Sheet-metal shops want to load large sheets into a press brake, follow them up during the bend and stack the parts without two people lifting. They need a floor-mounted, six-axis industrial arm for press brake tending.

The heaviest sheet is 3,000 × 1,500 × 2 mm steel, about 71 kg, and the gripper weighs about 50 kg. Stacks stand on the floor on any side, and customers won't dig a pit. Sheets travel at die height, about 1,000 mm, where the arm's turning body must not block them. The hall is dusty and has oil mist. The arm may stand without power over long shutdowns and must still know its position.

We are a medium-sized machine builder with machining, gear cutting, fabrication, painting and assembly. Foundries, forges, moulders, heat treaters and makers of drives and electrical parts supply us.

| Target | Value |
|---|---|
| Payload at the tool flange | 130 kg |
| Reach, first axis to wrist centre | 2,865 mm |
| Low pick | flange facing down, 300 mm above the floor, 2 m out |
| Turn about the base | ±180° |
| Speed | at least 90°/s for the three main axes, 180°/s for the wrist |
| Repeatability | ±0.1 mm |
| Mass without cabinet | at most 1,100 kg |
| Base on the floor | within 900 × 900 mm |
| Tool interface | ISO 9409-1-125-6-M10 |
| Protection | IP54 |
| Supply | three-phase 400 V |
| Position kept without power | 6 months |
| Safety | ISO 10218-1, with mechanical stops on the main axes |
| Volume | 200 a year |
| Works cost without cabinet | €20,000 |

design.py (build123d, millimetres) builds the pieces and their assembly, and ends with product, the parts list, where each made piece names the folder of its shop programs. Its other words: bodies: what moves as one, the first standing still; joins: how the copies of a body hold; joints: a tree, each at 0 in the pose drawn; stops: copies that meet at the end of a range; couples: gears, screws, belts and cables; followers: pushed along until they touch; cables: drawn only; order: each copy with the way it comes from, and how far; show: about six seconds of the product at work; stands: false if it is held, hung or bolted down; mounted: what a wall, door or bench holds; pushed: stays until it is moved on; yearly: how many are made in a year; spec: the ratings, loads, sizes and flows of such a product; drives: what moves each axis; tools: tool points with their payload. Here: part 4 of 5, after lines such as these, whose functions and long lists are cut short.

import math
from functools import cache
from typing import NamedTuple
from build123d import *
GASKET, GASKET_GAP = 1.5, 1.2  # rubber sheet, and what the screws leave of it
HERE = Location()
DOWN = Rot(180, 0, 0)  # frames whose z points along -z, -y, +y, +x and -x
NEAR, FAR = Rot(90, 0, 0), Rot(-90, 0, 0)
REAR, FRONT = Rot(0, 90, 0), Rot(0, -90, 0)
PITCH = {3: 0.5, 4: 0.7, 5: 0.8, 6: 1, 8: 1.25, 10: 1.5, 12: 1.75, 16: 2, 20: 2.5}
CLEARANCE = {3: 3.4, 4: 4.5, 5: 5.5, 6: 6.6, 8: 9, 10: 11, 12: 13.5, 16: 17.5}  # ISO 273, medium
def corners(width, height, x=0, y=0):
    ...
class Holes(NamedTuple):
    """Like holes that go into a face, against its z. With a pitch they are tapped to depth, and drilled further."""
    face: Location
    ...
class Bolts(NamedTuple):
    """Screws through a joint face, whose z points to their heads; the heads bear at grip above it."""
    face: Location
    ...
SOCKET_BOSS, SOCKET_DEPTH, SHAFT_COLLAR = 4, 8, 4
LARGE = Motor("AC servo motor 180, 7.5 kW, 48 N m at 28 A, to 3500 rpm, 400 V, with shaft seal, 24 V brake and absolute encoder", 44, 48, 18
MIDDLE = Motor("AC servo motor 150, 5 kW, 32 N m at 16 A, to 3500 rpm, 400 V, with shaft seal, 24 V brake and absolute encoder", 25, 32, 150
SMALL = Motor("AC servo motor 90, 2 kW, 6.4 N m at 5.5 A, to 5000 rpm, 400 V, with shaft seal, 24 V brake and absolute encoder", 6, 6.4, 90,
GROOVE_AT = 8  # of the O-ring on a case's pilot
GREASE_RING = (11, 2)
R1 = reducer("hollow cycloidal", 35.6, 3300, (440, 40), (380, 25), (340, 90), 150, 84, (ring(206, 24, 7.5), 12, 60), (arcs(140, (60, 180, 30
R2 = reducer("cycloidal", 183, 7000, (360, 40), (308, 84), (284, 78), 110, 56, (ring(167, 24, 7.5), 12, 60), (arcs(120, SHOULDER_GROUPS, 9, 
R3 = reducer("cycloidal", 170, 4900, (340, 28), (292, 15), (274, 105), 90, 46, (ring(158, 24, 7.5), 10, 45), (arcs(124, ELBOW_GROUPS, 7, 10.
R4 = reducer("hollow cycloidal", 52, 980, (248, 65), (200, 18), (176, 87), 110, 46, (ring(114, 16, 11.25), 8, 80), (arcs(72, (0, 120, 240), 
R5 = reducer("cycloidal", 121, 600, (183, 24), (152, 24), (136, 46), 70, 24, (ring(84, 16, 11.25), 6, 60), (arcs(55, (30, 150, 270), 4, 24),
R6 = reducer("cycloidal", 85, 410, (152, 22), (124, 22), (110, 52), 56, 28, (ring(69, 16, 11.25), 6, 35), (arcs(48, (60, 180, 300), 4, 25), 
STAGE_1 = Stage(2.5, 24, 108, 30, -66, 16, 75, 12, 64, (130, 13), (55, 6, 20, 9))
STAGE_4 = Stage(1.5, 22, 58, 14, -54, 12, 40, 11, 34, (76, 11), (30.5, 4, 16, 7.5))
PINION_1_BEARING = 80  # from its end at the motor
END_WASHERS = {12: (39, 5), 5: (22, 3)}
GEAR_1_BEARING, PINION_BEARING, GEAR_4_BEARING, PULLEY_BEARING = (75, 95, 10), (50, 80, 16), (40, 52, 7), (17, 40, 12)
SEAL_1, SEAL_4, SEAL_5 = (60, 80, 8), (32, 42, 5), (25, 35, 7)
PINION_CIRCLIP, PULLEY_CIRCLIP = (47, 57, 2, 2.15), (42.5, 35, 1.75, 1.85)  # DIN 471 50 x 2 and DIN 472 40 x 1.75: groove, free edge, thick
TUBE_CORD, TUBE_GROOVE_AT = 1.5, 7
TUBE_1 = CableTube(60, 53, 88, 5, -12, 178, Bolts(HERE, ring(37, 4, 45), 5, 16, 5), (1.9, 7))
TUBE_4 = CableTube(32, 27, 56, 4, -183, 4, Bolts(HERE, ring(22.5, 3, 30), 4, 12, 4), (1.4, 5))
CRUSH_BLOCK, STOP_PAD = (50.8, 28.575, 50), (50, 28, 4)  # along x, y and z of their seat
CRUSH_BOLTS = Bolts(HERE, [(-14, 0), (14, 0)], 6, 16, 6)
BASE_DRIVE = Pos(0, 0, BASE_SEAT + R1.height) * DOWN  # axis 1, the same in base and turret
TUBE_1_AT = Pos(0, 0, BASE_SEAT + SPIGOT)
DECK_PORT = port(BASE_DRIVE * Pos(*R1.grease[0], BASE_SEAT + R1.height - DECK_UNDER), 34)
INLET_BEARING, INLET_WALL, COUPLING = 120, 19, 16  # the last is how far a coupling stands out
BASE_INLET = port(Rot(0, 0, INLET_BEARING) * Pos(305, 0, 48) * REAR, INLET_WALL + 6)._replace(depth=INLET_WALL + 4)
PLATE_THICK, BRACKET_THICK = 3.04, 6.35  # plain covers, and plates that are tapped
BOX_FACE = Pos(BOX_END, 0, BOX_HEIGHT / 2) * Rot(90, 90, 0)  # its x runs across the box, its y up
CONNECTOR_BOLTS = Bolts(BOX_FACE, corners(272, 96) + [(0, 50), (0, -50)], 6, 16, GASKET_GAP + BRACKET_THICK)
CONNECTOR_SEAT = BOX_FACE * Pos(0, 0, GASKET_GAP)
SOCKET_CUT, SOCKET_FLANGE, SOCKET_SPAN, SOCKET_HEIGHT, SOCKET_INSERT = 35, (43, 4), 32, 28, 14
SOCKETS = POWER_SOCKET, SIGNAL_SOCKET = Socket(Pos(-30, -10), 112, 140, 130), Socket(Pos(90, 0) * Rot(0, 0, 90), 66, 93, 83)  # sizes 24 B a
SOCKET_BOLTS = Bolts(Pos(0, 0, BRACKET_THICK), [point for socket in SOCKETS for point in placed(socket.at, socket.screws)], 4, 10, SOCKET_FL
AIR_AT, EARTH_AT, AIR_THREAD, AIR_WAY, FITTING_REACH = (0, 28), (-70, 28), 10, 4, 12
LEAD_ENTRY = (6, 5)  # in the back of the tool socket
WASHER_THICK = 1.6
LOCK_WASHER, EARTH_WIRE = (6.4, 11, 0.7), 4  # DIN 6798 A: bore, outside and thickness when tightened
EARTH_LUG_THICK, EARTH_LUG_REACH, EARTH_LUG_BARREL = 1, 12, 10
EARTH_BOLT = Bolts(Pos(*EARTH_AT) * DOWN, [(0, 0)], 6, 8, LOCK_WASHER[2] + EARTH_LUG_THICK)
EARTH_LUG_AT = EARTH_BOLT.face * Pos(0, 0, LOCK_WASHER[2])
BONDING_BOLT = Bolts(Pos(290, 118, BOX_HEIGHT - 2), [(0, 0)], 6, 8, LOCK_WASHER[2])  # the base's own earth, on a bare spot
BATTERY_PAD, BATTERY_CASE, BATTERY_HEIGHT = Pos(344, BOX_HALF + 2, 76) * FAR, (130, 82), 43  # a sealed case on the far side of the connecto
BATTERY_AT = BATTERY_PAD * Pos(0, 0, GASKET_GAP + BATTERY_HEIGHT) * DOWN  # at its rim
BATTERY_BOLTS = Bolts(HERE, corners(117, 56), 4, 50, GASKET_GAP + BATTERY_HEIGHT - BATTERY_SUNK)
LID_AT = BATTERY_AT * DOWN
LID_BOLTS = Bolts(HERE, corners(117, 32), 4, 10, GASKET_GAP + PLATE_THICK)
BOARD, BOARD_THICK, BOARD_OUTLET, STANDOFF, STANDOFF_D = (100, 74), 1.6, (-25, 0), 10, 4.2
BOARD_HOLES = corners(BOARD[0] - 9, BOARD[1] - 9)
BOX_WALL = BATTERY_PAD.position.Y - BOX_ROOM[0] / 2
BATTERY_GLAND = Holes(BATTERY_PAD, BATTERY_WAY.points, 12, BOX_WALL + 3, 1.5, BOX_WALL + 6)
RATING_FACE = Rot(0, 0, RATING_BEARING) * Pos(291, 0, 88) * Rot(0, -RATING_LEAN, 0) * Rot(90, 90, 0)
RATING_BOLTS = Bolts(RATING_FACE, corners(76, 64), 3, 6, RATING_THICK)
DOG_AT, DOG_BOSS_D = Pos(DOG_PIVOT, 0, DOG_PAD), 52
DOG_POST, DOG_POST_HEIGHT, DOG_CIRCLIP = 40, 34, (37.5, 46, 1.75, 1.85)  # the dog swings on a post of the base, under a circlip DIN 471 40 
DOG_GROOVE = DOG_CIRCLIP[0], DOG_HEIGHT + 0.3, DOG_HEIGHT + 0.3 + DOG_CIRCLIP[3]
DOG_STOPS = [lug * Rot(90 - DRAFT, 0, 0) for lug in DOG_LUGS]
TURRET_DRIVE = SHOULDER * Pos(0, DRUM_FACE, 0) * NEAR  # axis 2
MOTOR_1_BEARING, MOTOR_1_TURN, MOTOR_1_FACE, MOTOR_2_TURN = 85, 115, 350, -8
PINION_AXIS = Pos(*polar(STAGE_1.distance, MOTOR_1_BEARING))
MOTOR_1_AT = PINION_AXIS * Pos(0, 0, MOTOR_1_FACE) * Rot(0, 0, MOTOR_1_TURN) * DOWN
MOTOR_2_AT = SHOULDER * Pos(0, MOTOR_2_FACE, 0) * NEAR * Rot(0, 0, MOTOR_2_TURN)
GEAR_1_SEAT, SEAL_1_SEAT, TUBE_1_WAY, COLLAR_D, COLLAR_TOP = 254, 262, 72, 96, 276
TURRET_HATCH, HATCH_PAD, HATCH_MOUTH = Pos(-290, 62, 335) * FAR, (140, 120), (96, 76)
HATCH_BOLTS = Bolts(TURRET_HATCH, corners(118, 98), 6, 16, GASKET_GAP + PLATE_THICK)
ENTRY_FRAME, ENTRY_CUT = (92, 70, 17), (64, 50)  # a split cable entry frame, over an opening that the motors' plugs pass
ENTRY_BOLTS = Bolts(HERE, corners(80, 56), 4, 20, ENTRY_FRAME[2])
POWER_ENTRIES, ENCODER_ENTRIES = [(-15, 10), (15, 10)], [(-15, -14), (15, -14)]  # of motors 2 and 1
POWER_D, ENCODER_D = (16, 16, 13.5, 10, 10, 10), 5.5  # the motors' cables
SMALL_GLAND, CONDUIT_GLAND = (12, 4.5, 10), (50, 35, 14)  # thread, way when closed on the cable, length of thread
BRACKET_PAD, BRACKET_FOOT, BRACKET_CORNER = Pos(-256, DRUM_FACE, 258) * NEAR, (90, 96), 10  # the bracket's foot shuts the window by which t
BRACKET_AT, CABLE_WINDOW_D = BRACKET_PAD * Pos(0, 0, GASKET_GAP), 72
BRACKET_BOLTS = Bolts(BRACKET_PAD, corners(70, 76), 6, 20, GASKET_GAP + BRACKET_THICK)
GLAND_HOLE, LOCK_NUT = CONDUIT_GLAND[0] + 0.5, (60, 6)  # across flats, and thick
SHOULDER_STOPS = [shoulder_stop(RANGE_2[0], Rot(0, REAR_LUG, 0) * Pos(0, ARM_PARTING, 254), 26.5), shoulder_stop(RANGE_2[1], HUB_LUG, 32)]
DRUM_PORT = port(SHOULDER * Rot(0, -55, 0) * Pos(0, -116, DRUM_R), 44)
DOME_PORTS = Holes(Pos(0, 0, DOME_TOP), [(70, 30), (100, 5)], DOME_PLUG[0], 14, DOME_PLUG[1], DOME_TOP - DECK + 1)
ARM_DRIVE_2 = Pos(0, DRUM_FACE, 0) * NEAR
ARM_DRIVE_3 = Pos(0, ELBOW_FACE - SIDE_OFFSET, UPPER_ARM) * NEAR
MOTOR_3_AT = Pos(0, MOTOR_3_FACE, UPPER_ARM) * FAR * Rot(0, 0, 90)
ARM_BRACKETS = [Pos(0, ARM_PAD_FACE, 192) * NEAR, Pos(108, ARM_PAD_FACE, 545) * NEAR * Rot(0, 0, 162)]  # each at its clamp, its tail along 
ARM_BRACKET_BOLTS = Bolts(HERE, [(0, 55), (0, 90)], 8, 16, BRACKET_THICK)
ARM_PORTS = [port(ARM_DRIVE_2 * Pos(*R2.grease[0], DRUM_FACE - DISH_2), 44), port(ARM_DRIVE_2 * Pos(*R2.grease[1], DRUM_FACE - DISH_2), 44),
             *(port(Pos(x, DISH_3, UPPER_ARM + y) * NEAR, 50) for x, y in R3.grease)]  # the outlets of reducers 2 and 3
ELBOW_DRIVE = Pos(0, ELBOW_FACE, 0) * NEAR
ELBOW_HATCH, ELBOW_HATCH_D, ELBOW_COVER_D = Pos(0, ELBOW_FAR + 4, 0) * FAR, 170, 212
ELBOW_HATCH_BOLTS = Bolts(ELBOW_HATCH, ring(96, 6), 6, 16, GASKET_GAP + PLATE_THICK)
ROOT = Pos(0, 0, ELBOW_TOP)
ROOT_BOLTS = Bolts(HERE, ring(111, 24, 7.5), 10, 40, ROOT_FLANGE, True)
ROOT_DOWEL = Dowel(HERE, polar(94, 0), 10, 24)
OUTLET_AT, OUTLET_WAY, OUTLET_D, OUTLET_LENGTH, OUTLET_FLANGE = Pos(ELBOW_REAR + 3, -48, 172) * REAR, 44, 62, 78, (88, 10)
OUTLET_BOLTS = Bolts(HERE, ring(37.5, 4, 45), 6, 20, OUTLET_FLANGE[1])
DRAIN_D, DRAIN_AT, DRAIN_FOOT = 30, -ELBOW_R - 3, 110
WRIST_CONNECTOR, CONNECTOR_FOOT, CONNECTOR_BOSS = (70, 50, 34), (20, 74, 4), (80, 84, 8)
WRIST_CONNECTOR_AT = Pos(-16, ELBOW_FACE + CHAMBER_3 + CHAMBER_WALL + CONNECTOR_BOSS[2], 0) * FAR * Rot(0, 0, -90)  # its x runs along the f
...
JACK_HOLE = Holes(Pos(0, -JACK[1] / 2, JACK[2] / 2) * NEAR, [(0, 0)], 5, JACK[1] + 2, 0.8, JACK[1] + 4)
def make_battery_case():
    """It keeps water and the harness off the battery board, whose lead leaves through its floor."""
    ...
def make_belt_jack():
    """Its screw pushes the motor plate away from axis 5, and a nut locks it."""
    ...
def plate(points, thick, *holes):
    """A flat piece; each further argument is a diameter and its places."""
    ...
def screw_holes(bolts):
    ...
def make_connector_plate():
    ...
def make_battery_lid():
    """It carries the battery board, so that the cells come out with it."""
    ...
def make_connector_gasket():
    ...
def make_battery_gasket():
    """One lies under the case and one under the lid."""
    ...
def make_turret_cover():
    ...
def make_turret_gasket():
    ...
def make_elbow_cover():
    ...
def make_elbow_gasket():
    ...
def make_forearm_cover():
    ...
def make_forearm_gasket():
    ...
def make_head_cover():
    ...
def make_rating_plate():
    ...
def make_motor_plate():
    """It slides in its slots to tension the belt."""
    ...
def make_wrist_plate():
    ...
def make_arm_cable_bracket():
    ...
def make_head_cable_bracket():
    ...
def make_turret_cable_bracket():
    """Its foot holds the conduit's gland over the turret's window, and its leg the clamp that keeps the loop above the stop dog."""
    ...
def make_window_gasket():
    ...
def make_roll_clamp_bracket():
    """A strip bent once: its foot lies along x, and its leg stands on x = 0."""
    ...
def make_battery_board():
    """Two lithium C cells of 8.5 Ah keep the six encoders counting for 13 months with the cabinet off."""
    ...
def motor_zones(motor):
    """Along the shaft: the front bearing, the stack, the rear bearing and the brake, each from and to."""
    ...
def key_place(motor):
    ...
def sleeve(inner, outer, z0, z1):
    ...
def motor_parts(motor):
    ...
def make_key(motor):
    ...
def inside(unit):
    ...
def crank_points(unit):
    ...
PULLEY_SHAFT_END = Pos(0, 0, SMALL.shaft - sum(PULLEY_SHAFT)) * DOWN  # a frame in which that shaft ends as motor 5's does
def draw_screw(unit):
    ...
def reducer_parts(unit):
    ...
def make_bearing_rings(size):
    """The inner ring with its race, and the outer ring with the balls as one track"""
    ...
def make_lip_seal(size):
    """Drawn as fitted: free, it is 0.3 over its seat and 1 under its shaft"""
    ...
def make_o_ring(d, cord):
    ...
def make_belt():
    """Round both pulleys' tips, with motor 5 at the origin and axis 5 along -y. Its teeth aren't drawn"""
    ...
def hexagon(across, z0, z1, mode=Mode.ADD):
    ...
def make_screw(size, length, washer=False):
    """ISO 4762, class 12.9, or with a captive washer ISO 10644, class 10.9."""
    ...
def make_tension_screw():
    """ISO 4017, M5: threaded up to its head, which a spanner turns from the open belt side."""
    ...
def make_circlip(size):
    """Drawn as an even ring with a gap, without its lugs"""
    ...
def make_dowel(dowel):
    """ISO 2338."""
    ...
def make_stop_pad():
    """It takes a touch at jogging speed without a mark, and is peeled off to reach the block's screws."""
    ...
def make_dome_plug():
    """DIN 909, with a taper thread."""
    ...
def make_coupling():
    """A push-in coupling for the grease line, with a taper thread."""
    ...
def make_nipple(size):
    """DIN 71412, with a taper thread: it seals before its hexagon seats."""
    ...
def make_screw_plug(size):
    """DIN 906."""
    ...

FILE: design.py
def plug_outlet(thread, angled):
    """Where the cable leaves a motor's plug, along z of this frame."""
    return Pos(1.5 * thread, 0, 0.8 * thread) * REAR if angled else Pos(0, 0, 2.6 * thread)


def make_plug(thread, angled=False):
    """A keyed circular plug with its coupling nut."""
    with BuildPart() as plug:
        rod(thread, -SOCKET_DEPTH, 0)
        if angled:
            rod(thread + 2, 0, 1.35 * thread)
            rod(0.9 * thread, -1.5 * thread, 0, plug_outlet(thread, angled))
        else:
            radius = thread / 2
            turn([(0, 0), (radius + 3, 0), (radius + 3, 0.8 * thread), (radius + 1, 0.9 * thread), (radius + 1, 2 * thread), (radius - 2, 2.6 * thread), (0, 2.6 * thread)])
    return plug.part


def make_gland(thread, way, reach):
    """A gland or conduit fitting with a hexagon, and a clear way for its cable."""
    across, high = thread + 4 + thread // 10, 12 + 0.4 * thread
    with BuildPart() as gland:
        turn([(0, -reach), (thread / 2, -reach), (thread / 2, 0), (across / 2 - 1, 0), (across / 2 - 1, high, 3), (0, high)])
        hexagon(across, 0, 0.3 * high)
        bore(way, -reach, high)
    return gland.part


def make_entry_frame():
    """Its two halves close on slit rubber inserts round the finished leads; drawn as one"""
    with BuildPart() as frame:
        plate(oblong(*ENTRY_FRAME[:2], 5), ENTRY_FRAME[2], screw_holes(ENTRY_BOLTS), (POWER_D[0], POWER_ENTRIES), (ENCODER_D, ENCODER_ENTRIES))
    return frame.part


def make_wrist_connector():
    """Socket and plug, latched, each with a clamp on its leads; drawn as one"""
    length, width, height = WRIST_CONNECTOR
    with BuildPart() as connector:
        plate(oblong(*CONNECTOR_FOOT[:2], 3, WRIST_CONNECTOR_BOLTS.points[0][0]), CONNECTOR_FOOT[2], screw_holes(WRIST_CONNECTOR_BOLTS))
        pad(oblong(length, width, 3), 0, height)
        pad(corners(1, width), height - 1, height, mode=Mode.SUBTRACT)
        pad(oblong(30, 6, 1, 0, width / 2), height / 2 - 6, height / 2 + 6)
    return connector.part


def make_grommet():
    """Its membrane closes on each of motor 6's two leads."""
    radius = WRIST_GROMMET_D / 2
    with BuildPart() as grommet:
        turn([(0, -1.5), (radius + 2.5, -1.5), (radius + 2.5, 0), (radius, 0), (radius, BRACKET_THICK), (radius + 2.5, BRACKET_THICK), (radius + 2.5, BRACKET_THICK + 1.5),
              (radius - 1.5, BRACKET_THICK + 1.5), (radius - 1.5, 0.5), (0, 0.5)])
        for d, place in zip((POWER_D[5], ENCODER_D), WRIST_GROMMET_WAYS):
            bore(d, -2, 1, Pos(*place))
    return grommet.part


def make_lock_nut():
    across, thick = LOCK_NUT
    with BuildPart() as nut:
        hexagon(across, 0, thick)
        bore(CONDUIT_GLAND[0], 0, thick)
    return nut.part


def make_blanking_plug():
    with BuildPart() as plug:
        turn([(0, -8), (SPARE_ENTRY.d / 2, -8), (SPARE_ENTRY.d / 2, 0), (10, 0), (10, 3, 1), (0, 3)])
        pad(corners(12, 2), 1, 3, mode=Mode.SUBTRACT)
    return plug.part


def make_drain_plug():
    with BuildPart() as plug:
        turn([(0, -2), (DRAIN_D / 2 + 4, -2), (DRAIN_D / 2 + 4, 0), (DRAIN_D / 2, 0), (DRAIN_D / 2, 12), (DRAIN_D / 2 - 2, 14), (0, 14)])
    return plug.part


def make_clamp(clamp):
    """Its two halves are drawn as one, closed on the cable"""
    with BuildPart() as block:
        pad(oblong(clamp.width, clamp.depth, 4), 0, clamp.height)
        bore(clamp.bore, -clamp.depth, clamp.depth, Pos(0, 0, clamp.height / 2) * NEAR)
        drill(clamp.bolts.clear, clamp.bolts.sunk(clamp.height - clamp.bolts.grip))
    return block.part


def make_base_socket(socket):
    half, lever = socket.cut / 2 + 3, -SOCKET_FLANGE[0] / 2 - 9
    with BuildPart() as housing:
        plate(oblong(socket.flange, SOCKET_FLANGE[0], 3), SOCKET_FLANGE[1], (CLEARANCE[SOCKET_BOLTS.size], socket.screws))
        pad(oblong(2 * half - 2, SOCKET_CUT + 5, 4), 0, SOCKET_HEIGHT)
        pad([(half + 1, 5), (half - 2, 5), (half - 2, lever + 5), (2 - half, lever + 5), (2 - half, 5), (-half - 1, 5), (-half - 1, lever, 4), (half + 1, lever, 4)], 12, 22)
        pad(oblong(socket.cut - 1, SOCKET_CUT - 1, 2), -SOCKET_INSERT, 0)
        pad(oblong(socket.cut, SOCKET_CUT, 2), SOCKET_HEIGHT - 8, SOCKET_HEIGHT, mode=Mode.SUBTRACT)
    return housing.part


STANDOFF_THREAD = Holes(Pos(0, 0, STANDOFF), [(0, 0)], 3, 6.5, PITCH[3])


def make_standoff():
    """Self-clinching, and blind, so that the lid stays tight."""
    with BuildPart() as standoff:
        rod(STANDOFF_D, 0, STANDOFF)
        drill(STANDOFF_THREAD)
    return standoff.part


def make_bulkhead(thread, way=0):
    """A threaded panel fitting: a coupling with a way for the air, or the socket for the tool's signals."""
    with BuildPart() as fitting:
        turn([(way / 2, -FITTING_REACH), (thread / 2, -FITTING_REACH), (thread / 2, 0), (6.5, 0), (6.5, 14), (4, 14), (4, 6), (way / 2, 6)])
        hexagon(15, 0, 5)
        if way:
            bore(way, 0, 6)
        else:
            bore(LEAD_ENTRY[0], -FITTING_REACH, LEAD_ENTRY[1] - FITTING_REACH)
    return fitting.part


def make_nut():
    """ISO 4032, M5."""
    with BuildPart() as nut:
        hexagon(8, 0, 4.7)
        bore(5, 0, 4.7)
    return nut.part


def make_washer(size):
    """ISO 7089."""
    return sleeve(size + 0.4, 2 * size, 0, WASHER_THICK)


def make_lock_washer():
    """Its teeth, which bite into the bare steel, aren't drawn"""
    return sleeve(*LOCK_WASHER[:2], 0, LOCK_WASHER[2])


def make_earth_lug():
    """A ring terminal whose barrel is crimped on the wire."""
    barrel = Pos(-EARTH_LUG_REACH, 0)
    with BuildPart() as lug:
        with BuildSketch():
            SlotCenterPoint((-EARTH_LUG_REACH / 2, 0), (0, 0), LOCK_WASHER[1])
            Circle(LOCK_WASHER[0] / 2, mode=Mode.SUBTRACT)
        extrude(amount=EARTH_LUG_THICK)
        rod(EARTH_WIRE + 2.5, 0, EARTH_LUG_BARREL, barrel)
        bore(EARTH_WIRE + 0.2, EARTH_LUG_THICK, EARTH_LUG_BARREL, barrel)
    return lug.part


# ================================================================ where everything stands
REDUCERS = (R1, R2, R3, R4, R5, R6)
CASE_1, CASE_2, CASE_3, CASE_4, CASE_5, CASE_6 = BASE_DRIVE, TURRET_DRIVE, ELBOW * ELBOW_DRIVE, ELBOW * ROLL_DRIVE, WRIST * WRIST_DRIVE, HEAD * HEAD_DRIVE_6
CARRIER_1, CARRIER_2, CARRIER_3, CARRIER_4, CARRIER_5, CARRIER_6 = BASE * BASE_DRIVE, ARM * ARM_DRIVE_2, ARM * ARM_DRIVE_3, CASE_4, HEAD * HEAD_DRIVE_5, CASE_6
CARRIERS = (CARRIER_1, CARRIER_2, CARRIER_3, CARRIER_4, CARRIER_5, CARRIER_6)
MOTORS = (LARGE, LARGE, MIDDLE, SMALL, SMALL, SMALL)
STATORS = (MOTOR_1_AT, MOTOR_2_AT, ARM * MOTOR_3_AT, CASE_4 * MOTOR_4_AT, WRIST * MOTOR_5_AT, HEAD * MOTOR_6_AT)
ROTORS = (PINION_AXIS * Pos(0, 0, MOTOR_1_FACE) * Rot(0, 0, MOTOR_1_BEARING + 180) * DOWN, *STATORS[1:])
SLEEVE_1 = Rot(0, 0, MOTOR_1_BEARING + 180 / STAGE_1.gear_teeth) * CASE_1  # a gap of each centre gear faces its pinion
SLEEVE_4 = CASE_4 * Rot(0, 0, 180 / STAGE_4.gear_teeth)
GEAR_1, GEAR_4 = SLEEVE_1 * Pos(0, 0, STAGE_1.at), SLEEVE_4 * Pos(0, 0, STAGE_4.at)
PINION_1, PINION_4 = ROTORS[0] * Pos(0, 0, SHAFT_COLLAR), ROTORS[3] * Pos(0, 0, SHAFT_COLLAR)
MOTOR_PULLEY, SHAFT_5 = ROTORS[4] * Pos(0, 0, SHAFT_COLLAR + PULLEY_HUBS[0]), CASE_5 * PULLEY_SHAFT_END
WASHER_1, SMALL_WASHERS = ROTORS[0] * Pos(0, 0, LARGE.shaft + 1), [shaft * Pos(0, 0, SMALL.shaft + 1) for shaft in (ROTORS[3], ROTORS[4], SHAFT_5)]
BEARING_CAP = CASE_5 * DOWN
GEAR_1_RINGS, GEAR_4_RINGS, PINION_RINGS = GEAR_1 * Pos(0, 0, -STAGE_1.hub), GEAR_4 * Pos(0, 0, -STAGE_4.hub), PINION_1 * Pos(0, 0, PINION_1_BEARING)
PULLEY_RINGS = [BEARING_CAP * Pos(0, 0, CAP_BEARINGS + k * PULLEY_BEARING[2]) for k in (0, 1)]
OUTPUT_RING, TOOL_FLANGE, FOREARM_ROOT = CASE_4 * RING_AT, CASE_6 * Pos(0, 0, R6.height), ELBOW * ROOT
TUBE_4_AT = OUTPUT_RING * Pos(0, 0, RING_THICK - WRIST_PILOT)
PANEL, OUTLET, USER_PLATE, SLIDE = BASE * CONNECTOR_SEAT, ELBOW * OUTLET_AT, WRIST * WRIST_PLATE_AT, WRIST * MOTOR_5_PLACE
PANEL_FACE, PANEL_BACK, TURRET_LID = PANEL * Pos(0, 0, BRACKET_THICK), PANEL * DOWN, TURRET_HATCH * Pos(0, 0, GASKET_GAP + PLATE_THICK)
BATTERY, BATTERY_LID = BASE * BATTERY_AT, BASE * LID_AT * Pos(0, 0, GASKET_GAP)
BATTERY_GLAND_AT = BASE * BATTERY_GLAND.mouths[0] * Pos(0, 0, -BOX_WALL) * DOWN
BOARD_SEAT = BATTERY_LID * Pos(0, 0, PLATE_THICK - STANDOFF) * DOWN
JACK_NUT, TENSION_SCREW = WRIST * JACK_AT * JACK_HOLE.face, SLIDE * Pos(0, -MOTOR_PLATE[1] / 2 - JACK_SCREW, JACK[2] / 2) * NEAR
STOPS = [*(BASE * place for place in DOG_STOPS), *SHOULDER_STOPS, *(ARM * place for place in ELBOW_STOPS)]
HATCHES = [FOREARM_ROOT * TUBE_HATCH, WRIST * WRIST_HATCH]
WRIST_JUNCTION, WRIST_ANGLE, NIPPLE_CAP = ELBOW * WRIST_CONNECTOR_AT, OUTPUT_RING * CLAMP_BRACKET, WRIST * COVER_AT * NIPPLE_WAY.mouths[0] * DOWN
CONDUIT_GLANDS, ZERO_BLOCK = [OUTLET * Pos(0, 0, OUTLET_LENGTH), BRACKET_AT * Pos(0, 0, BRACKET_THICK)], CASE_4 * BLOCK_AT
COUPLINGS = [BASE * DECK_PORT.face, BASE * BASE_INLET.face * Pos(0, 0, -INLET_WALL) * DOWN]
GREASE_RINGS = [mouth * Pos(0, 0, -0.4 * GREASE_RING[1]) for unit, frame in zip(REDUCERS, CARRIERS) for mouth in unit.grease_seats.on(frame).mouths]
GASKET_AT = Pos(0, 0, (GASKET_GAP - GASKET) / 2)
BIG_CLAMPS = [TURRET_CLAMP, *(ARM * bracket * Pos(0, 0, BRACKET_THICK) for bracket in ARM_BRACKETS)]
SMALL_CLAMPS = [USER_PLATE * WRIST_CLAMP, HEAD * HEAD_BRACKET_AT * Pos(0, 0, BRACKET_THICK), WRIST_ANGLE * ROLL_CLAMP]
PLUG_TURNS = ((0, 0), (0, 0), (-90, -90), (40, -40), (-90, 90), (180, 150))  # of each motor's power and encoder plug
PLUGS = [[place * socket * Rot(0, 0, angle) for socket, angle in zip(motor.sockets, turns)] for motor, place, turns in zip(MOTORS, STATORS, PLUG_TURNS)]
NIPPLES = [BASE * BASE_INLET.face, DRUM_PORT.face, ELBOW * ELBOW_PORT.face, CASE_4 * HOUSING_PORT.face]
GREASE_PLUGS = [*(ARM * port.face for port in ARM_PORTS), OUTPUT_RING * RING_PORT.face]
WRIST_NIPPLES, WRIST_PLUGS = [BEARING_CAP * CAP_PORT.face, HEAD * HEAD_PORT.face], [HEAD * DISC_PORT.face, TOOL_FLANGE * FLANGE_PORT.face]

STEEL, BLACK, YELLOW, BLUE_GREY = "blackened steel", "#17181b paint", "#f6b300 paint", "#2b3644 paint"


def one(frame, size, length, grip=0):
    return Bolts(frame, [(0, 0)], size, length, grip)


# Screws by their task: the body they are part of, their finish, and their patterns
SCREWS = {
    "Carrier 1 screw": ("base", STEEL, R1.carrier_bolts.on(CARRIER_1)),
    "Cable tube 1 screw": ("base", STEEL, TUBE_1.bolts.on(BASE * TUBE_1_AT)),
    "Connector plate screw": ("base", STEEL, CONNECTOR_BOLTS.on(BASE)),
    "Socket screw": ("base", STEEL, SOCKET_BOLTS.on(PANEL)),
    "Earth screw": ("base", "zinc steel", EARTH_BOLT.on(PANEL)),
    "Bonding screw": ("base", "zinc steel", BONDING_BOLT.on(BASE)),
    "Base clamp screw": ("base", STEEL, BASE_CLAMP.bolts.on(BASE * HARNESS_CLAMP)),
    "Board screw": ("base", "zinc steel", Bolts(BOARD_SEAT, BOARD_HOLES, 3, 6, BOARD_THICK)),
    "Battery case screw": ("base", STEEL, BATTERY_BOLTS.on(BASE * BATTERY_PAD)),
    "Battery lid screw": ("base", STEEL, LID_BOLTS.on(BASE * LID_AT)),
    "Rating plate screw": ("base", "zinc steel", RATING_BOLTS.on(BASE)),
    "Base pad screw": ("base", STEEL, *(CRUSH_BOLTS.on(place) for place in STOPS[:2])),
    "Case 1 screw": ("turret", STEEL, R1.case_bolts.on(CASE_1)),
    "Case 2 screw": ("turret", STEEL, R2.case_bolts.on(CASE_2)),
    "Motor 1 screw": ("turret", STEEL, LARGE.bolts.on(STATORS[0])),
    "Motor 2 screw": ("turret", STEEL, LARGE.bolts.on(STATORS[1])),
    "Turret cover screw": ("turret", YELLOW, HATCH_BOLTS),

    "Turret bracket screw": ("turret", STEEL, BRACKET_BOLTS),
    "Turret clamp screw": ("turret", STEEL, BIG_CLAMP.bolts.on(BIG_CLAMPS[0])),
    "Turret pad screw": ("turret", STEEL, *(CRUSH_BOLTS.on(place) for place in STOPS[2:4])),
    "Entry frame screw": ("turret", STEEL, ENTRY_BOLTS.on(TURRET_LID)),
    "Centre gear 1 screw": ("centre gear 1", STEEL, STAGE_1.bolts.on(GEAR_1)),
    "Pinion 1 screw": ("rotor 1", STEEL, one(WASHER_1, LARGE.end_screw, 30, END_WASHERS[LARGE.end_screw][1])),
    "Input gear 2 screw": ("rotor 2", STEEL, draw_screw(R2).on(ROTORS[1])),
    "Input gear 3 screw": ("rotor 3", STEEL, draw_screw(R3).on(ROTORS[2])),
    "Input gear 6 screw": ("rotor 6", STEEL, draw_screw(R6).on(ROTORS[5])),
    "Carrier 2 screw": ("upper arm", YELLOW, R2.carrier_bolts.on(CARRIER_2)),
    "Carrier 3 screw": ("upper arm", YELLOW, R3.carrier_bolts.on(CARRIER_3)),
    "Motor 3 screw": ("upper arm", STEEL, MIDDLE.bolts.on(STATORS[2])),
    "Arm bracket screw": ("upper arm", STEEL, *(ARM_BRACKET_BOLTS.on(ARM * bracket) for bracket in ARM_BRACKETS)),
    "Arm clamp screw": ("upper arm", STEEL, *(BIG_CLAMP.bolts.on(clamp) for clamp in BIG_CLAMPS[1:])),
    "Arm pad screw": ("upper arm", STEEL, *(CRUSH_BOLTS.on(place) for place in STOPS[4:])),
    "Case 3 screw": ("forearm", YELLOW, R3.case_bolts.on(CASE_3)),
    "Elbow cover screw": ("forearm", YELLOW, ELBOW_HATCH_BOLTS.on(ELBOW)),
    "Outlet screw": ("forearm", YELLOW, OUTLET_BOLTS.on(OUTLET)),
    "Forearm root screw": ("forearm", YELLOW, ROOT_BOLTS.on(FOREARM_ROOT)),
    "Forearm cover screw": ("forearm", YELLOW, TUBE_HATCH_BOLTS.on(HATCHES[0])),
    "Gear housing screw": ("forearm", YELLOW, HOUSING_BOLTS.on(CASE_4)),
    "Case 4 screw": ("forearm", YELLOW, R4.case_bolts.on(CASE_4)),
    "Motor 4 screw": ("forearm", STEEL, SMALL.bolts.on(STATORS[3])),
    "Zero block screw": ("forearm", STEEL, BLOCK_BOLTS.on(ZERO_BLOCK)),
    "Bell mouth screw": ("forearm", STEEL, GUIDE_BOLTS.on(CASE_4 * GUIDE_AT)),
    "Wrist connector screw": ("forearm", STEEL, WRIST_CONNECTOR_BOLTS.on(WRIST_JUNCTION)),
    "Centre gear 4 screw": ("centre gear 4", STEEL, STAGE_4.bolts.on(GEAR_4)),
    "Pinion 4 screw": ("rotor 4", STEEL, one(SMALL_WASHERS[0], SMALL.end_screw, 12, END_WASHERS[SMALL.end_screw][1])),
    "Carrier 4 screw": ("wrist", STEEL, R4.carrier_bolts.on(CARRIER_4)),
    "Cable tube 4 screw": ("wrist", STEEL, TUBE_4.bolts.on(TUBE_4_AT)),
    "Wrist screw": ("wrist", YELLOW, WRIST_BOLTS.on(WRIST)),
    "Case 5 screw": ("wrist", STEEL, CAP_BOLTS.on(CASE_5)),
    "Motor 5 screw": ("wrist", STEEL, SMALL.bolts._replace(length=16).on(STATORS[4])),
    "Motor plate screw": ("wrist", STEEL, MOTOR_PLATE_BOLTS.on(SLIDE)),
    "Belt jack screw": ("wrist", STEEL, JACK_BOLTS.on(WRIST * JACK_AT)),
    "Belt cover screw": ("wrist", YELLOW, COVER_BOLTS.on(WRIST * COVER_AT)),
    "Wrist plate screw": ("wrist", "zinc steel", WRIST_PLATE_BOLTS.on(USER_PLATE)),
    "Wrist clamp screw": ("wrist", STEEL, SMALL_CLAMP.bolts.on(SMALL_CLAMPS[0])),
    "Roll bracket screw": ("wrist", STEEL, ANGLE_BOLTS.on(WRIST_ANGLE)),
    "Roll clamp screw": ("wrist", STEEL, SMALL_CLAMP.bolts.on(SMALL_CLAMPS[2])),
    "Wrist cover screw": ("wrist", YELLOW, TUBE_HATCH_BOLTS.on(HATCHES[1])),
    "Motor pulley screw": ("rotor 5", STEEL, one(SMALL_WASHERS[1], SMALL.end_screw, 12, END_WASHERS[SMALL.end_screw][1])),
    "Reducer pulley screw": ("pulley 5", STEEL, one(SMALL_WASHERS[2], SMALL.end_screw, 12, END_WASHERS[SMALL.end_screw][1])),
    "Carrier 5 screw": ("head", STEEL, R5.carrier_bolts.on(CARRIER_5)),
    "Case 6 screw": ("head", YELLOW, R6.case_bolts.on(CASE_6)),
    "Motor 6 screw": ("head", STEEL, SMALL.bolts.on(STATORS[5])),
    "Head cover screw": ("head", STEEL, HEAD_COVER_BOLTS.on(HEAD)),
    "Head bracket screw": ("head", STEEL, HEAD_BRACKET_BOLTS.on(HEAD * HEAD_BRACKET_AT)),
    "Head clamp screw": ("head", STEEL, SMALL_CLAMP.bolts.on(SMALL_CLAMPS[1])),
    "Carrier 6 screw": ("flange", STEEL, R6.carrier_bolts.on(CARRIER_6)),
}


def screws(name):
    return [place * make_screw(bolts.size, bolts.length, bolts.washer) for bolts in SCREWS[name][2:] for place in bolts.seats]


def motor_bearings(motor, places):
    front, _, rear, _ = motor_zones(motor)
    return [place * Pos(0, 0, z) * motor_parts(motor)["bearing"] for place in places for z in (0, rear[0] - front[0])]


def discs(unit):
    lay = inside(unit)
    return [Pos(lay.throw, 0, lay.discs + 0.25), Pos(-lay.throw, 0, (lay.discs + lay.output) / 2 + 0.25)]


def main_bearings(unit):
    return [HERE, Pos(0, 0, inside(unit).output - inside(unit).hold)]


def o_rings(unit):
    """On the case's pilot, and in the carrier's face."""
    return make_o_ring(unit.o_rings[0], unit.cord), make_o_ring(unit.o_rings[1], unit.cord)


def face_groove(unit):
    return Pos(0, 0, unit.height - 0.4 * unit.cord)


if __name__ == "__main__":
    large, middle, small = (motor_parts(motor) for motor in (LARGE, MIDDLE, SMALL))
    r1, r2, r3, r4, r5, r6 = (reducer_parts(unit) for unit in REDUCERS)
    pilot_groove, motor_groove = Pos(0, 0, -GROOVE_AT), Pos(0, 0, -0.8)
    pulley_rings, big_clamp, small_clamp = make_bearing_rings(PULLEY_BEARING), make_clamp(BIG_CLAMP), make_clamp(SMALL_CLAMP)
    assembly = Compound(children=[
        BASE * make_base(),  # Base-1
        HERE * make_turret(),  # Turret-1
        ARM * make_upper_arm(),  # Upper arm-1
        ELBOW * make_elbow_housing(),  # Elbow housing-1
        FOREARM_ROOT * make_forearm_tube(),  # Forearm tube-1
        CASE_4 * make_roll_gear_housing(),  # Roll gear housing-1
        OUTPUT_RING * make_roll_output_ring(),  # Roll output ring-1
        WRIST * make_wrist_body(),  # Wrist body-1
        WRIST * COVER_AT * make_belt_cover(),  # Belt cover-1
        HEAD * make_wrist_head(),  # Wrist head-1
        TOOL_FLANGE * make_tool_flange(),  # Tool flange-1
        PINION_1 * make_axis_1_pinion(),  # Axis 1 pinion-1
        GEAR_1 * make_axis_1_centre_gear(),  # Axis 1 centre gear-1
        BASE * TUBE_1_AT * make_axis_1_cable_tube(),  # Axis 1 cable tube-1
        Pos(0, 0, SEAL_1_SEAT) * make_axis_1_bell_mouth(),  # Axis 1 bell mouth-1
        PINION_4 * make_axis_4_pinion(),  # Axis 4 pinion-1
        GEAR_4 * make_axis_4_centre_gear(),  # Axis 4 centre gear-1
        TUBE_4_AT * make_axis_4_cable_tube(),  # Axis 4 cable tube-1
        CASE_4 * GUIDE_AT * make_axis_4_bell_mouth(),  # Axis 4 bell mouth-1
        WASHER_1 * make_large_end_washer(),  # Large end washer-1
        *[place * make_small_end_washer() for place in SMALL_WASHERS],  # Small end washer
        BEARING_CAP * make_axis_5_bearing_cap(),  # Axis 5 bearing cap-1
        MOTOR_PULLEY * make_motor_pulley(),  # Motor pulley-1
        SMALL_WASHERS[2] * DOWN * Pos(0, 0, PULLEY_HUBS[1]) * make_reducer_pulley(),  # Reducer pulley-1
        SLIDE * make_motor_plate(),  # Motor plate-1
        WRIST * JACK_AT * make_belt_jack(),  # Belt jack-1
        OUTLET * make_cable_outlet(),  # Cable outlet-1
        ZERO_BLOCK * make_roll_zero_block(),  # Roll zero block-1
        BASE * DOG_AT * make_stop_dog(),  # Stop dog-1
        *[place * make_crush_block() for place in STOPS],  # Crush block
        PANEL * make_connector_plate(),  # Connector plate-1
        BASE * BOX_FACE * GASKET_AT * make_connector_gasket(),  # Connector gasket-1
        BATTERY * make_battery_case(),  # Battery case-1
        *[BASE * place * GASKET_AT * make_battery_gasket() for place in (BATTERY_PAD, LID_AT)],  # Battery gasket
        BATTERY_LID * make_battery_lid(),  # Battery lid-1
        BOARD_SEAT * make_battery_board(),  # Battery board-1
        BASE * RATING_FACE * make_rating_plate(),  # Rating plate-1
        TURRET_HATCH * Pos(0, 0, GASKET_GAP) * make_turret_cover(),  # Turret cover-1
        TURRET_HATCH * GASKET_AT * make_turret_gasket(),  # Turret gasket-1
        BRACKET_AT * make_turret_cable_bracket(),  # Turret cable bracket-1
        BRACKET_PAD * GASKET_AT * make_window_gasket(),  # Window gasket-1
        *[ARM * place * make_arm_cable_bracket() for place in ARM_BRACKETS],  # Arm cable bracket
        ELBOW * ELBOW_HATCH * Pos(0, 0, GASKET_GAP) * make_elbow_cover(),  # Elbow cover-1
        ELBOW * ELBOW_HATCH * GASKET_AT * make_elbow_gasket(),  # Elbow gasket-1
        *[place * Pos(0, 0, GASKET_GAP) * make_forearm_cover() for place in HATCHES],  # Forearm cover
        *[place * GASKET_AT * make_forearm_gasket() for place in HATCHES],  # Forearm gasket
        WRIST_ANGLE * make_roll_clamp_bracket(),  # Roll clamp bracket-1
        USER_PLATE * make_wrist_plate(),  # Wrist plate-1
        HEAD * HEAD_COVER_AT * make_head_cover(),  # Head cover-1
        HEAD * HEAD_BRACKET_AT * make_head_cable_bracket(),  # Head cable bracket-1
        *[place * large["frame"] for place in STATORS[:2]],  # Large motor frame
        *[place * large["stator"] for place in STATORS[:2]],  # Large motor stator
        *[place * large["rotor"] for place in ROTORS[:2]],  # Large motor rotor
        *[place * large["brake"] for place in STATORS[:2]],  # Large motor brake
        *motor_bearings(LARGE, STATORS[:2]),  # Large motor bearing
        *[place * large["encoder"] for place in STATORS[:2]],  # Large motor encoder
        *[place * large["cap"] for place in STATORS[:2]],  # Large motor cap
        STATORS[2] * middle["frame"],  # Middle motor frame-1
        STATORS[2] * middle["stator"],  # Middle motor stator-1
        ROTORS[2] * middle["rotor"],  # Middle motor rotor-1
        STATORS[2] * middle["brake"],  # Middle motor brake-1
        *motor_bearings(MIDDLE, STATORS[2:3]),  # Middle motor bearing
        STATORS[2] * middle["encoder"],  # Middle motor encoder-1
        STATORS[2] * middle["cap"],  # Middle motor cap-1
        *[place * small["frame"] for place in STATORS[3:]],  # Small motor frame
        *[place * small["stator"] for place in STATORS[3:]],  # Small motor stator
        *[place * small["rotor"] for place in ROTORS[3:]],  # Small motor rotor
        *[place * small["brake"] for place in STATORS[3:]],  # Small motor brake
        *motor_bearings(SMALL, STATORS[3:]),  # Small motor bearing
        *[place * small["encoder"] for place in STATORS[3:]],  # Small motor encoder
        *[place * small["cap"] for place in STATORS[3:]],  # Small motor cap
        *[place * key_place(LARGE) * make_key(LARGE) for place in ROTORS[:2]],  # Large key
        ROTORS[2] * key_place(MIDDLE) * make_key(MIDDLE),  # Middle key-1
        *[place * key_place(SMALL) * make_key(SMALL) for place in (*ROTORS[3:], SHAFT_5)],  # Small key
        *[place * motor_groove * make_o_ring(LARGE.o_ring, 2) for place in STATORS[:2]],  # Large motor O-ring
        STATORS[2] * motor_groove * make_o_ring(MIDDLE.o_ring, 2),  # Middle motor O-ring-1
        *[place * motor_groove * make_o_ring(SMALL.o_ring, 2) for place in STATORS[3::2]],  # Small motor O-ring
        *[power * make_plug(LARGE.threads[0]) for power, _ in PLUGS[:2]],  # Large power plug
        *[encoder * make_plug(LARGE.threads[1]) for _, encoder in PLUGS[:2]],  # Large encoder plug
        PLUGS[2][0] * make_plug(MIDDLE.threads[0], True),  # Middle power plug-1
        PLUGS[2][1] * make_plug(MIDDLE.threads[1], True),  # Middle encoder plug-1
        *[power * make_plug(SMALL.threads[0], True) for power, _ in PLUGS[3:]],  # Small power plug
        *[encoder * make_plug(SMALL.threads[1], True) for _, encoder in PLUGS[3:]],  # Small encoder plug
        CASE_1 * r1["case"],  # Reducer 1 case-1
        CASE_1 * r1["seal"],  # Reducer 1 seal-1
        *[CASE_1 * place * r1["main bearing"] for place in main_bearings(R1)],  # Reducer 1 main bearing
        CARRIER_1 * r1["carrier"],  # Reducer 1 carrier-1
        *[CARRIER_1 * place * r1["disc"] for place in discs(R1)],  # Reducer 1 disc
        *[CARRIER_1 * Pos(x, y) * r1["crank"] for x, y in crank_points(R1)],  # Reducer 1 crank
        SLEEVE_1 * r1["input gear"],  # Reducer 1 input gear-1
        SLEEVE_1 * r1["inner ring"],  # Reducer 1 inner ring-1
        SLEEVE_1 * r1["sleeve snap ring"],  # Reducer 1 sleeve snap ring-1
        CARRIER_1 * r1["outer ring"],  # Reducer 1 outer ring-1
        CARRIER_1 * r1["carrier snap ring"],  # Reducer 1 carrier snap ring-1
        CASE_1 * pilot_groove * o_rings(R1)[0],  # Case 1 O-ring-1
        CARRIER_1 * face_groove(R1) * o_rings(R1)[1],  # Carrier 1 O-ring-1
        CARRIER_1 * R1.dowel.place * make_dowel(R1.dowel),  # Carrier 1 dowel-1
        CASE_2 * r2["case"],  # Reducer 2 case-1
        CASE_2 * r2["seal"],  # Reducer 2 seal-1
        *[CASE_2 * place * r2["main bearing"] for place in main_bearings(R2)],  # Reducer 2 main bearing
        CARRIER_2 * r2["carrier"],  # Reducer 2 carrier-1
        *[CARRIER_2 * place * r2["disc"] for place in discs(R2)],  # Reducer 2 disc
        *[CARRIER_2 * Pos(x, y) * r2["crank"] for x, y in crank_points(R2)],  # Reducer 2 crank
        CASE_2 * r2["input gear"],  # Reducer 2 input gear-1
        CASE_2 * pilot_groove * o_rings(R2)[0],  # Case 2 O-ring-1
        CARRIER_2 * face_groove(R2) * o_rings(R2)[1],  # Carrier 2 O-ring-1
        CARRIER_2 * R2.dowel.place * make_dowel(R2.dowel),  # Carrier 2 dowel-1
        CASE_3 * r3["case"],  # Reducer 3 case-1
        CASE_3 * r3["seal"],  # Reducer 3 seal-1
        *[CASE_3 * place * r3["main bearing"] for place in main_bearings(R3)],  # Reducer 3 main bearing
        CARRIER_3 * r3["carrier"],  # Reducer 3 carrier-1
        *[CARRIER_3 * place * r3["disc"] for place in discs(R3)],  # Reducer 3 disc
        *[CARRIER_3 * Pos(x, y) * r3["crank"] for x, y in crank_points(R3)],  # Reducer 3 crank
        CARRIER_3 * r3["input gear"],  # Reducer 3 input gear-1
        CASE_3 * pilot_groove * o_rings(R3)[0],  # Case 3 O-ring-1
        CARRIER_3 * face_groove(R3) * o_rings(R3)[1],  # Carrier 3 O-ring-1
        CARRIER_3 * R3.dowel.place * make_dowel(R3.dowel),  # Carrier 3 dowel-1
        CASE_4 * r4["case"],  # Reducer 4 case-1
        CASE_4 * r4["seal"],  # Reducer 4 seal-1
        *[CASE_4 * place * r4["main bearing"] for place in main_bearings(R4)],  # Reducer 4 main bearing
        CARRIER_4 * r4["carrier"],  # Reducer 4 carrier-1
        *[CARRIER_4 * place * r4["disc"] for place in discs(R4)],  # Reducer 4 disc
        *[CARRIER_4 * Pos(x, y) * r4["crank"] for x, y in crank_points(R4)],  # Reducer 4 crank
        SLEEVE_4 * r4["input gear"],  # Reducer 4 input gear-1
        SLEEVE_4 * r4["inner ring"],  # Reducer 4 inner ring-1
        SLEEVE_4 * r4["sleeve snap ring"],  # Reducer 4 sleeve snap ring-1
        CARRIER_4 * r4["outer ring"],  # Reducer 4 outer ring-1
        CARRIER_4 * r4["carrier snap ring"],  # Reducer 4 carrier snap ring-1
        CASE_4 * pilot_groove * o_rings(R4)[0],  # Case 4 O-ring-1
        CARRIER_4 * face_groove(R4) * o_rings(R4)[1],  # Carrier 4 O-ring-1
        CARRIER_4 * R4.dowel.place * make_dowel(R4.dowel),  # Carrier 4 dowel-1
        CASE_5 * r5["case"],  # Reducer 5 case-1
        CASE_5 * r5["seal"],  # Reducer 5 seal-1
        *[CASE_5 * place * r5["main bearing"] for place in main_bearings(R5)],  # Reducer 5 main bearing
        CARRIER_5 * r5["carrier"],  # Reducer 5 carrier-1
        *[CARRIER_5 * place * r5["disc"] for place in discs(R5)],  # Reducer 5 disc
        *[CARRIER_5 * Pos(x, y) * r5["crank"] for x, y in crank_points(R5)],  # Reducer 5 crank
        CASE_5 * r5["input gear"],  # Reducer 5 input gear-1
        CASE_5 * pilot_groove * o_rings(R5)[0],  # Case 5 O-ring-1
        CARRIER_5 * face_groove(R5) * o_rings(R5)[1],  # Carrier 5 O-ring-1
        CARRIER_5 * R5.dowel.place * make_dowel(R5.dowel),  # Carrier 5 dowel-1
        CASE_6 * r6["case"],  # Reducer 6 case-1
        CASE_6 * r6["seal"],  # Reducer 6 seal-1
        *[CASE_6 * place * r6["main bearing"] for place in main_bearings(R6)],  # Reducer 6 main bearing
        CARRIER_6 * r6["carrier"],  # Reducer 6 carrier-1
        *[CARRIER_6 * place * r6["disc"] for place in discs(R6)],  # Reducer 6 disc
        *[CARRIER_6 * Pos(x, y) * r6["crank"] for x, y in crank_points(R6)],  # Reducer 6 crank
        CASE_6 * r6["input gear"],  # Reducer 6 input gear-1
        CASE_6 * pilot_groove * o_rings(R6)[0],  # Case 6 O-ring-1
        CARRIER_6 * face_groove(R6) * o_rings(R6)[1],  # Carrier 6 O-ring-1
        CARRIER_6 * R6.dowel.place * make_dowel(R6.dowel),  # Carrier 6 dowel-1
        FOREARM_ROOT * ROOT_DOWEL.place * make_dowel(ROOT_DOWEL),  # Forearm root dowel-1
        CASE_4 * HOUSING_DOWEL.place * make_dowel(HOUSING_DOWEL),  # Gear housing dowel-1
        WRIST * WRIST_DOWEL.place * make_dowel(WRIST_DOWEL),  # Wrist dowel-1
        *[ZERO_BLOCK * dowel.place * make_dowel(dowel) for dowel in BLOCK_DOWELS],  # Zero block dowel
        GEAR_1_RINGS * make_bearing_rings(GEAR_1_BEARING)[0],  # Gear 1 bearing inner ring-1
        GEAR_1_RINGS * make_bearing_rings(GEAR_1_BEARING)[1],  # Gear 1 bearing outer ring-1
        PINION_RINGS * make_bearing_rings(PINION_BEARING)[0],  # Pinion bearing inner ring-1
        PINION_RINGS * make_bearing_rings(PINION_BEARING)[1],  # Pinion bearing outer ring-1
        GEAR_4_RINGS * make_bearing_rings(GEAR_4_BEARING)[0],  # Gear 4 bearing inner ring-1
        GEAR_4_RINGS * make_bearing_rings(GEAR_4_BEARING)[1],  # Gear 4 bearing outer ring-1
        *[place * pulley_rings[0] for place in PULLEY_RINGS],  # Pulley bearing inner ring
        *[place * pulley_rings[1] for place in PULLEY_RINGS],  # Pulley bearing outer ring
        Pos(0, 0, SEAL_1_SEAT) * DOWN * make_lip_seal(SEAL_1),  # Cable tube 1 seal-1
        CASE_4 * Pos(0, 0, SEAL_4_SEAT) * make_lip_seal(SEAL_4),  # Cable tube 4 seal-1
        BEARING_CAP * Pos(0, 0, CAP_SEAL + SEAL_5[2]) * DOWN * make_lip_seal(SEAL_5),  # Pulley shaft seal-1
        PINION_RINGS * DOWN * make_circlip(PINION_CIRCLIP),  # Pinion circlip-1
        BEARING_CAP * Pos(0, 0, CAP_GROOVE[1]) * make_circlip(PULLEY_CIRCLIP),  # Pulley circlip-1
        SLIDE * Pos(0, 0, BELT_AT) * make_belt(),  # Toothed belt-1
        *[SLIDE * Pos(x, y, MOTOR_PLATE_THICK) * make_washer(6) for x, y in MOTOR_PLATE_BOLTS.points],  # Motor plate washer
        JACK_NUT * make_nut(),  # Tension nut-1
        TENSION_SCREW * make_tension_screw(),  # Tension screw-1
        *[place * make_lock_washer() for place in (PANEL * EARTH_BOLT.face, BASE * BONDING_BOLT.face)],  # Earth washer
        PANEL * EARTH_LUG_AT * make_earth_lug(),  # Earth lug-1
        *[place * make_o_ring(*GREASE_RING) for place in GREASE_RINGS],  # Grease way O-ring
        BASE * TUBE_1_AT * Pos(0, 0, -TUBE_GROOVE_AT) * make_o_ring(*TUBE_1.o_ring),  # Cable tube 1 O-ring-1
        TUBE_4_AT * Pos(0, 0, -TUBE_GROOVE_AT) * make_o_ring(*TUBE_4.o_ring),  # Cable tube 4 O-ring-1
        BASE * DOG_AT * Pos(0, 0, DOG_GROOVE[1]) * make_circlip(DOG_CIRCLIP),  # Dog circlip-1
        *[place * Pos(0, 0, CRUSH_BLOCK[2]) * make_stop_pad() for place in STOPS],  # Stop pad
        *[BASE * place * make_screw_plug(KEY_HOLES.d) for place in KEY_HOLES.mouths],  # Key hole plug
        *[place * make_nipple(10) for place in NIPPLES],  # Grease nipple
        *[place * make_screw_plug(10) for place in GREASE_PLUGS],  # Grease plug
        *[place * make_dome_plug() for place in DOME_PORTS.mouths],  # Dome plug
        *[place * make_coupling() for place in COUPLINGS],  # Grease line coupling
        *[place * make_nipple(6) for place in WRIST_NIPPLES],  # Wrist grease nipple
        *[place * make_screw_plug(6) for place in WRIST_PLUGS],  # Wrist grease plug
        ELBOW * Pos(0, 0, DRAIN_AT) * make_drain_plug(),  # Drain plug-1
        NIPPLE_CAP * make_drain_plug(),  # Nipple cap-1
        PANEL_FACE * POWER_SOCKET.at * make_base_socket(POWER_SOCKET),  # Base socket-1
        PANEL_FACE * SIGNAL_SOCKET.at * make_base_socket(SIGNAL_SOCKET),  # Signal socket-1
        WRIST_JUNCTION * make_wrist_connector(),  # Wrist connector-1
        PANEL_FACE * Pos(*AIR_AT) * make_bulkhead(AIR_THREAD, AIR_WAY),  # Air inlet-1
        USER_PLATE * Pos(*WRIST_SOCKETS[0], BRACKET_THICK) * make_bulkhead(WRIST_SOCKET_THREAD, AIR_WAY),  # Air outlet-1

        USER_PLATE * Pos(*WRIST_SOCKETS[1], BRACKET_THICK) * make_bulkhead(WRIST_SOCKET_THREAD),  # Tool socket-1
        *[BOARD_SEAT * Pos(x, y, -STANDOFF) * make_standoff() for x, y in BOARD_HOLES],  # Standoff
        BATTERY_GLAND_AT * make_gland(*SMALL_GLAND),  # Battery gland-1
        TURRET_LID * make_entry_frame(),  # Cable entry frame-1
        *[place * make_gland(*CONDUIT_GLAND) for place in CONDUIT_GLANDS],  # Conduit gland
        BRACKET_AT * DOWN * make_lock_nut(),  # Gland nut-1
        USER_PLATE * Pos(*WRIST_GROMMET) * make_grommet(),  # Wrist grommet-1
        USER_PLATE * SPARE_ENTRY.mouths[0] * make_blanking_plug(),  # Blanking plug-1
        BASE * HARNESS_CLAMP * make_clamp(BASE_CLAMP),  # Base cable clamp-1
        *[place * big_clamp for place in BIG_CLAMPS],  # Large cable clamp
        *[place * small_clamp for place in SMALL_CLAMPS],  # Small cable clamp
        *screws("Carrier 1 screw"),  # Carrier 1 screw
        *screws("Cable tube 1 screw"),  # Cable tube 1 screw
        *screws("Connector plate screw"),  # Connector plate screw
        *screws("Socket screw"),  # Socket screw
        *screws("Earth screw"),  # Earth screw
        *screws("Bonding screw"),  # Bonding screw
        *screws("Base clamp screw"),  # Base clamp screw
        *screws("Board screw"),  # Board screw
        *screws("Battery case screw"),  # Battery case screw
        *screws("Battery lid screw"),  # Battery lid screw
        *screws("Rating plate screw"),  # Rating plate screw
        *screws("Base pad screw"),  # Base pad screw
        *screws("Case 1 screw"),  # Case 1 screw
        *screws("Case 2 screw"),  # Case 2 screw
        *screws("Motor 1 screw"),  # Motor 1 screw
        *screws("Motor 2 screw"),  # Motor 2 screw
        *screws("Turret cover screw"),  # Turret cover screw
        *screws("Turret bracket screw"),  # Turret bracket screw
        *screws("Turret clamp screw"),  # Turret clamp screw
        *screws("Turret pad screw"),  # Turret pad screw
        *screws("Entry frame screw"),  # Entry frame screw
        *screws("Centre gear 1 screw"),  # Centre gear 1 screw
        *screws("Pinion 1 screw"),  # Pinion 1 screw
        *screws("Input gear 2 screw"),  # Input gear 2 screw
        *screws("Input gear 3 screw"),  # Input gear 3 screw
        *screws("Input gear 6 screw"),  # Input gear 6 screw
        *screws("Carrier 2 screw"),  # Carrier 2 screw
        *screws("Carrier 3 screw"),  # Carrier 3 screw
        *screws("Motor 3 screw"),  # Motor 3 screw
        *screws("Arm bracket screw"),  # Arm bracket screw
        *screws("Arm clamp screw"),  # Arm clamp screw
        *screws("Arm pad screw"),  # Arm pad screw
        *screws("Case 3 screw"),  # Case 3 screw
        *screws("Elbow cover screw"),  # Elbow cover screw
        *screws("Outlet screw"),  # Outlet screw
        *screws("Forearm root screw"),  # Forearm root screw
        *screws("Forearm cover screw"),  # Forearm cover screw
        *screws("Gear housing screw"),  # Gear housing screw
        *screws("Case 4 screw"),  # Case 4 screw
        *screws("Motor 4 screw"),  # Motor 4 screw
        *screws("Zero block screw"),  # Zero block screw
        *screws("Bell mouth screw"),  # Bell mouth screw
        *screws("Wrist connector screw"),  # Wrist connector screw
        *screws("Centre gear 4 screw"),  # Centre gear 4 screw
        *screws("Pinion 4 screw"),  # Pinion 4 screw
        *screws("Carrier 4 screw"),  # Carrier 4 screw
        *screws("Cable tube 4 screw"),  # Cable tube 4 screw
        *screws("Wrist screw"),  # Wrist screw
        *screws("Case 5 screw"),  # Case 5 screw
        *screws("Motor 5 screw"),  # Motor 5 screw
        *screws("Motor plate screw"),  # Motor plate screw
        *screws("Belt jack screw"),  # Belt jack screw
        *screws("Belt cover screw"),  # Belt cover screw
        *screws("Wrist plate screw"),  # Wrist plate screw
        *screws("Wrist clamp screw"),  # Wrist clamp screw
        *screws("Roll bracket screw"),  # Roll bracket screw
        *screws("Roll clamp screw"),  # Roll clamp screw
        *screws("Wrist cover screw"),  # Wrist cover screw
        *screws("Motor pulley screw"),  # Motor pulley screw
        *screws("Reducer pulley screw"),  # Reducer pulley screw
        *screws("Carrier 5 screw"),  # Carrier 5 screw
        *screws("Case 6 screw"),  # Case 6 screw
        *screws("Motor 6 screw"),  # Motor 6 screw
        *screws("Head cover screw"),  # Head cover screw
        *screws("Head bracket screw"),  # Head bracket screw
        *screws("Head clamp screw"),  # Head clamp screw
        *screws("Carrier 6 screw"),  # Carrier 6 screw
    ])


# ================================================================ harness
class Stop(NamedTuple):
    """A corner of a cable's way, on the body that carries it; the bend there has this radius at most."""
    body: str
    at: Vector
    radius: float


def stops(body, frame, *points, radius=300):
    return [Stop(body, (frame * Pos(*point)).position, radius) for point in points]


def along(body, frame, *heights, radius=300):
    return stops(body, frame, *((0, 0, z) for z in heights), radius=radius)


def through_clamp(body, place, clamp, *reaches, radius=300):
    return stops(body, place, *((0, reach, clamp.height / 2) for reach in reaches), radius=radius)


def lane(trunk, places):
    """The way of one cable beside the trunk's centre line, without twist; it has a place in the bundle for each stop that it follows."""
    ways = [(b.at - a.at).normalized() for a, b in zip(trunk, trunk[1:])]
    side = ways[0].cross(Vector(0, 0, 1)).normalized()
    up, out = side.cross(ways[0]), []
    for stop, (u, v), before, after in zip(trunk, places, ways[:1] + ways, ways + ways[-1:]):
        beside, mitre, inward = side * u + up * v, (before + after).normalized(), after - before * after.dot(before)
        out.append(Stop(stop.body, stop.at + beside - before * (beside.dot(mitre) / before.dot(mitre)), stop.radius - beside.dot(inward) / (inward.length + 1e-6)))
        side, up = (way - mitre * (2 * way.dot(mitre)) for way in (side, up))
    return out


def cable(d, finish, route):
    """Rounds each corner as widely as its legs allow."""
    legs = [b.at - a.at for a, b in zip(route, route[1:])]
    ways = [leg.normalized() for leg in legs]
    turns = [0, *(math.tan(math.radians(a.get_angle(b)) / 2) + 1e-9 for a, b in zip(ways, ways[1:])), 0]
    room = [leg.length / (a + b) if a + b else math.inf for leg, a, b in zip(legs, turns, turns[1:])]
    through = [(route[0].body, route[0].at, ways[0])]
    for k, stop in enumerate(route[1:-1], 1):
        before, after, reach = ways[k - 1], ways[k], min(room[k - 1], room[k], stop.radius) * turns[k]
        middle = stop.at + (after - before) * (reach / (2 + (after + before).length))
        for at, heading in ((stop.at - before * reach, before), (middle, (before + after).normalized()), (stop.at + after * reach, after)):
            if min((at - through[-1][1]).length, (at - route[-1].at).length) > 6:
                through.append((stop.body, at, heading))
    through.append((route[-1].body, route[-1].at, ways[-1]))
    return {"d": d, "finish": finish, "through": [[body, [round(v, 2) for v in at], [round(v, 4) for v in heading]] for body, at, heading in through]}


# The bundle's centre line
TO_TURRET = (through_clamp("base", BASE * HARNESS_CLAMP, BASE_CLAMP, -40, 30, radius=62) + stops("base", BASE, (200, 0, 26), (0, 0, 26), radius=56) + along("base", HERE, 120) + along("turret", HERE, 230)
             + stops("turret", HERE, (0, 0, 320), (-110, -30, 320), radius=62))
TO_WINDOW = along("turret", BRACKET_AT, -95, radius=70)
SHOULDER_LOOP = (along("turret", BRACKET_AT, -16) + through_clamp("turret", BIG_CLAMPS[0], BIG_CLAMP, -36.5, -14, 110) + stops("turret", HERE, (-392, -462, 176), (-500, -466, 176), (-594, -456, 256))
                 + stops("upper arm", ARM, (-2, -430, -25)) + through_clamp("upper arm", BIG_CLAMPS[1], BIG_CLAMP, -95, -20, 20, 80))
UPPER_CLAMP = through_clamp("upper arm", BIG_CLAMPS[2], BIG_CLAMP, 120, -22)
ELBOW_LOOP = (through_clamp("upper arm", BIG_CLAMPS[2], BIG_CLAMP, -114) + stops("upper arm", ARM, (31, -408, 856), (246, -381, 942))
              + stops("forearm", ARM, (193, -82, 1074)) + along("forearm", OUTLET, 191, 112, OUTLET_LENGTH))
TO_ELBOW = along("forearm", OUTLET, -17, radius=60)
CONNECTOR_MIDDLE = WRIST_JUNCTION * Pos(0, 0, WRIST_CONNECTOR[2] / 2) * REAR  # its z runs along the forearm
TO_CONNECTOR = stops("forearm", ELBOW, (66, -34, 170), (70, -31, -86), radius=42) + along("forearm", CONNECTOR_MIDDLE, -86, -WRIST_CONNECTOR[0] / 2, radius=42)
UP_FOREARM = (along("forearm", CONNECTOR_MIDDLE, WRIST_CONNECTOR[0] / 2, 90) + stops("forearm", ELBOW, (0, 0, 330), (28, 0, 720), (28, 0, 892), (0, 0, 954), radius=120)
              + along("forearm", ELBOW, 1000) + along("wrist", WRIST, -2))  # it swerves round the plugs of motor 4
TO_WRIST = UP_FOREARM + along("wrist", WRIST, 6, radius=45) + through_clamp("wrist", SMALL_CLAMPS[2], SMALL_CLAMP, -25, 15, radius=45)
TO_PLATE = stops("wrist", WRIST, (-12, 0, 135), (-18, -108, 135), radius=35)
WRIST_LOOP = (through_clamp("wrist", SMALL_CLAMPS[0], SMALL_CLAMP, -12, 15, 40) + stops("wrist", WRIST, (-6, -169, 305)) + stops("head", HEAD, (-34, -99, -59))
              + through_clamp("head", SMALL_CLAMPS[1], SMALL_CLAMP, -42, -15, 15))
# Each lead's place in the bundle: P power and E encoder, by axis; S the tool's signals, A its air
IN_BASE = {"P1": (12, -3.5), "P2": (-12, -3.5), "P3": (0, -12), "P4": (-8, 13), "P5": (6, 14), "P6": (2, 5), "E1": (15, 9), "E2": (-15, 9), "E3": (10.5, -14), "E4": (-10.5, -14), "E5": (10, 7), "E6": (0, -2.5), "S": (-6, 5.5), "A": (-1, 17.5)}
ON_ARM = {"P3": (-1, -9), "P4": (-8.5, 7), "P5": (5, 9.5), "P6": (7, 0), "E3": (8.5, -10), "E4": (-10.5, -8), "E5": (11.5, 6), "E6": (-1, 0.5), "S": (-6.5, -0.5), "A": (-2.5, 12.5)}
IN_WRIST = {"P5": (1.5, 5.5), "P6": (3, -5), "E5": (8, 1), "E6": (-3.5, -0.5), "S": (-6.5, -5), "A": (-6.5, 4.5)}
TO_HEAD = {"P6": (3, -2), "E6": (-5.5, 3.5)}
LEGS = ((TO_TURRET, IN_BASE), (TO_WINDOW + SHOULDER_LOOP + UPPER_CLAMP, ON_ARM), (ELBOW_LOOP + TO_ELBOW, ON_ARM), (TO_CONNECTOR, IN_WRIST), (TO_WRIST, IN_WRIST), (TO_PLATE + WRIST_LOOP, TO_HEAD))
TRUNK = [stop for leg, _ in LEGS for stop in leg]
MOTOR_BODIES = ("turret", "turret", "upper arm", "forearm", "wrist", "head")
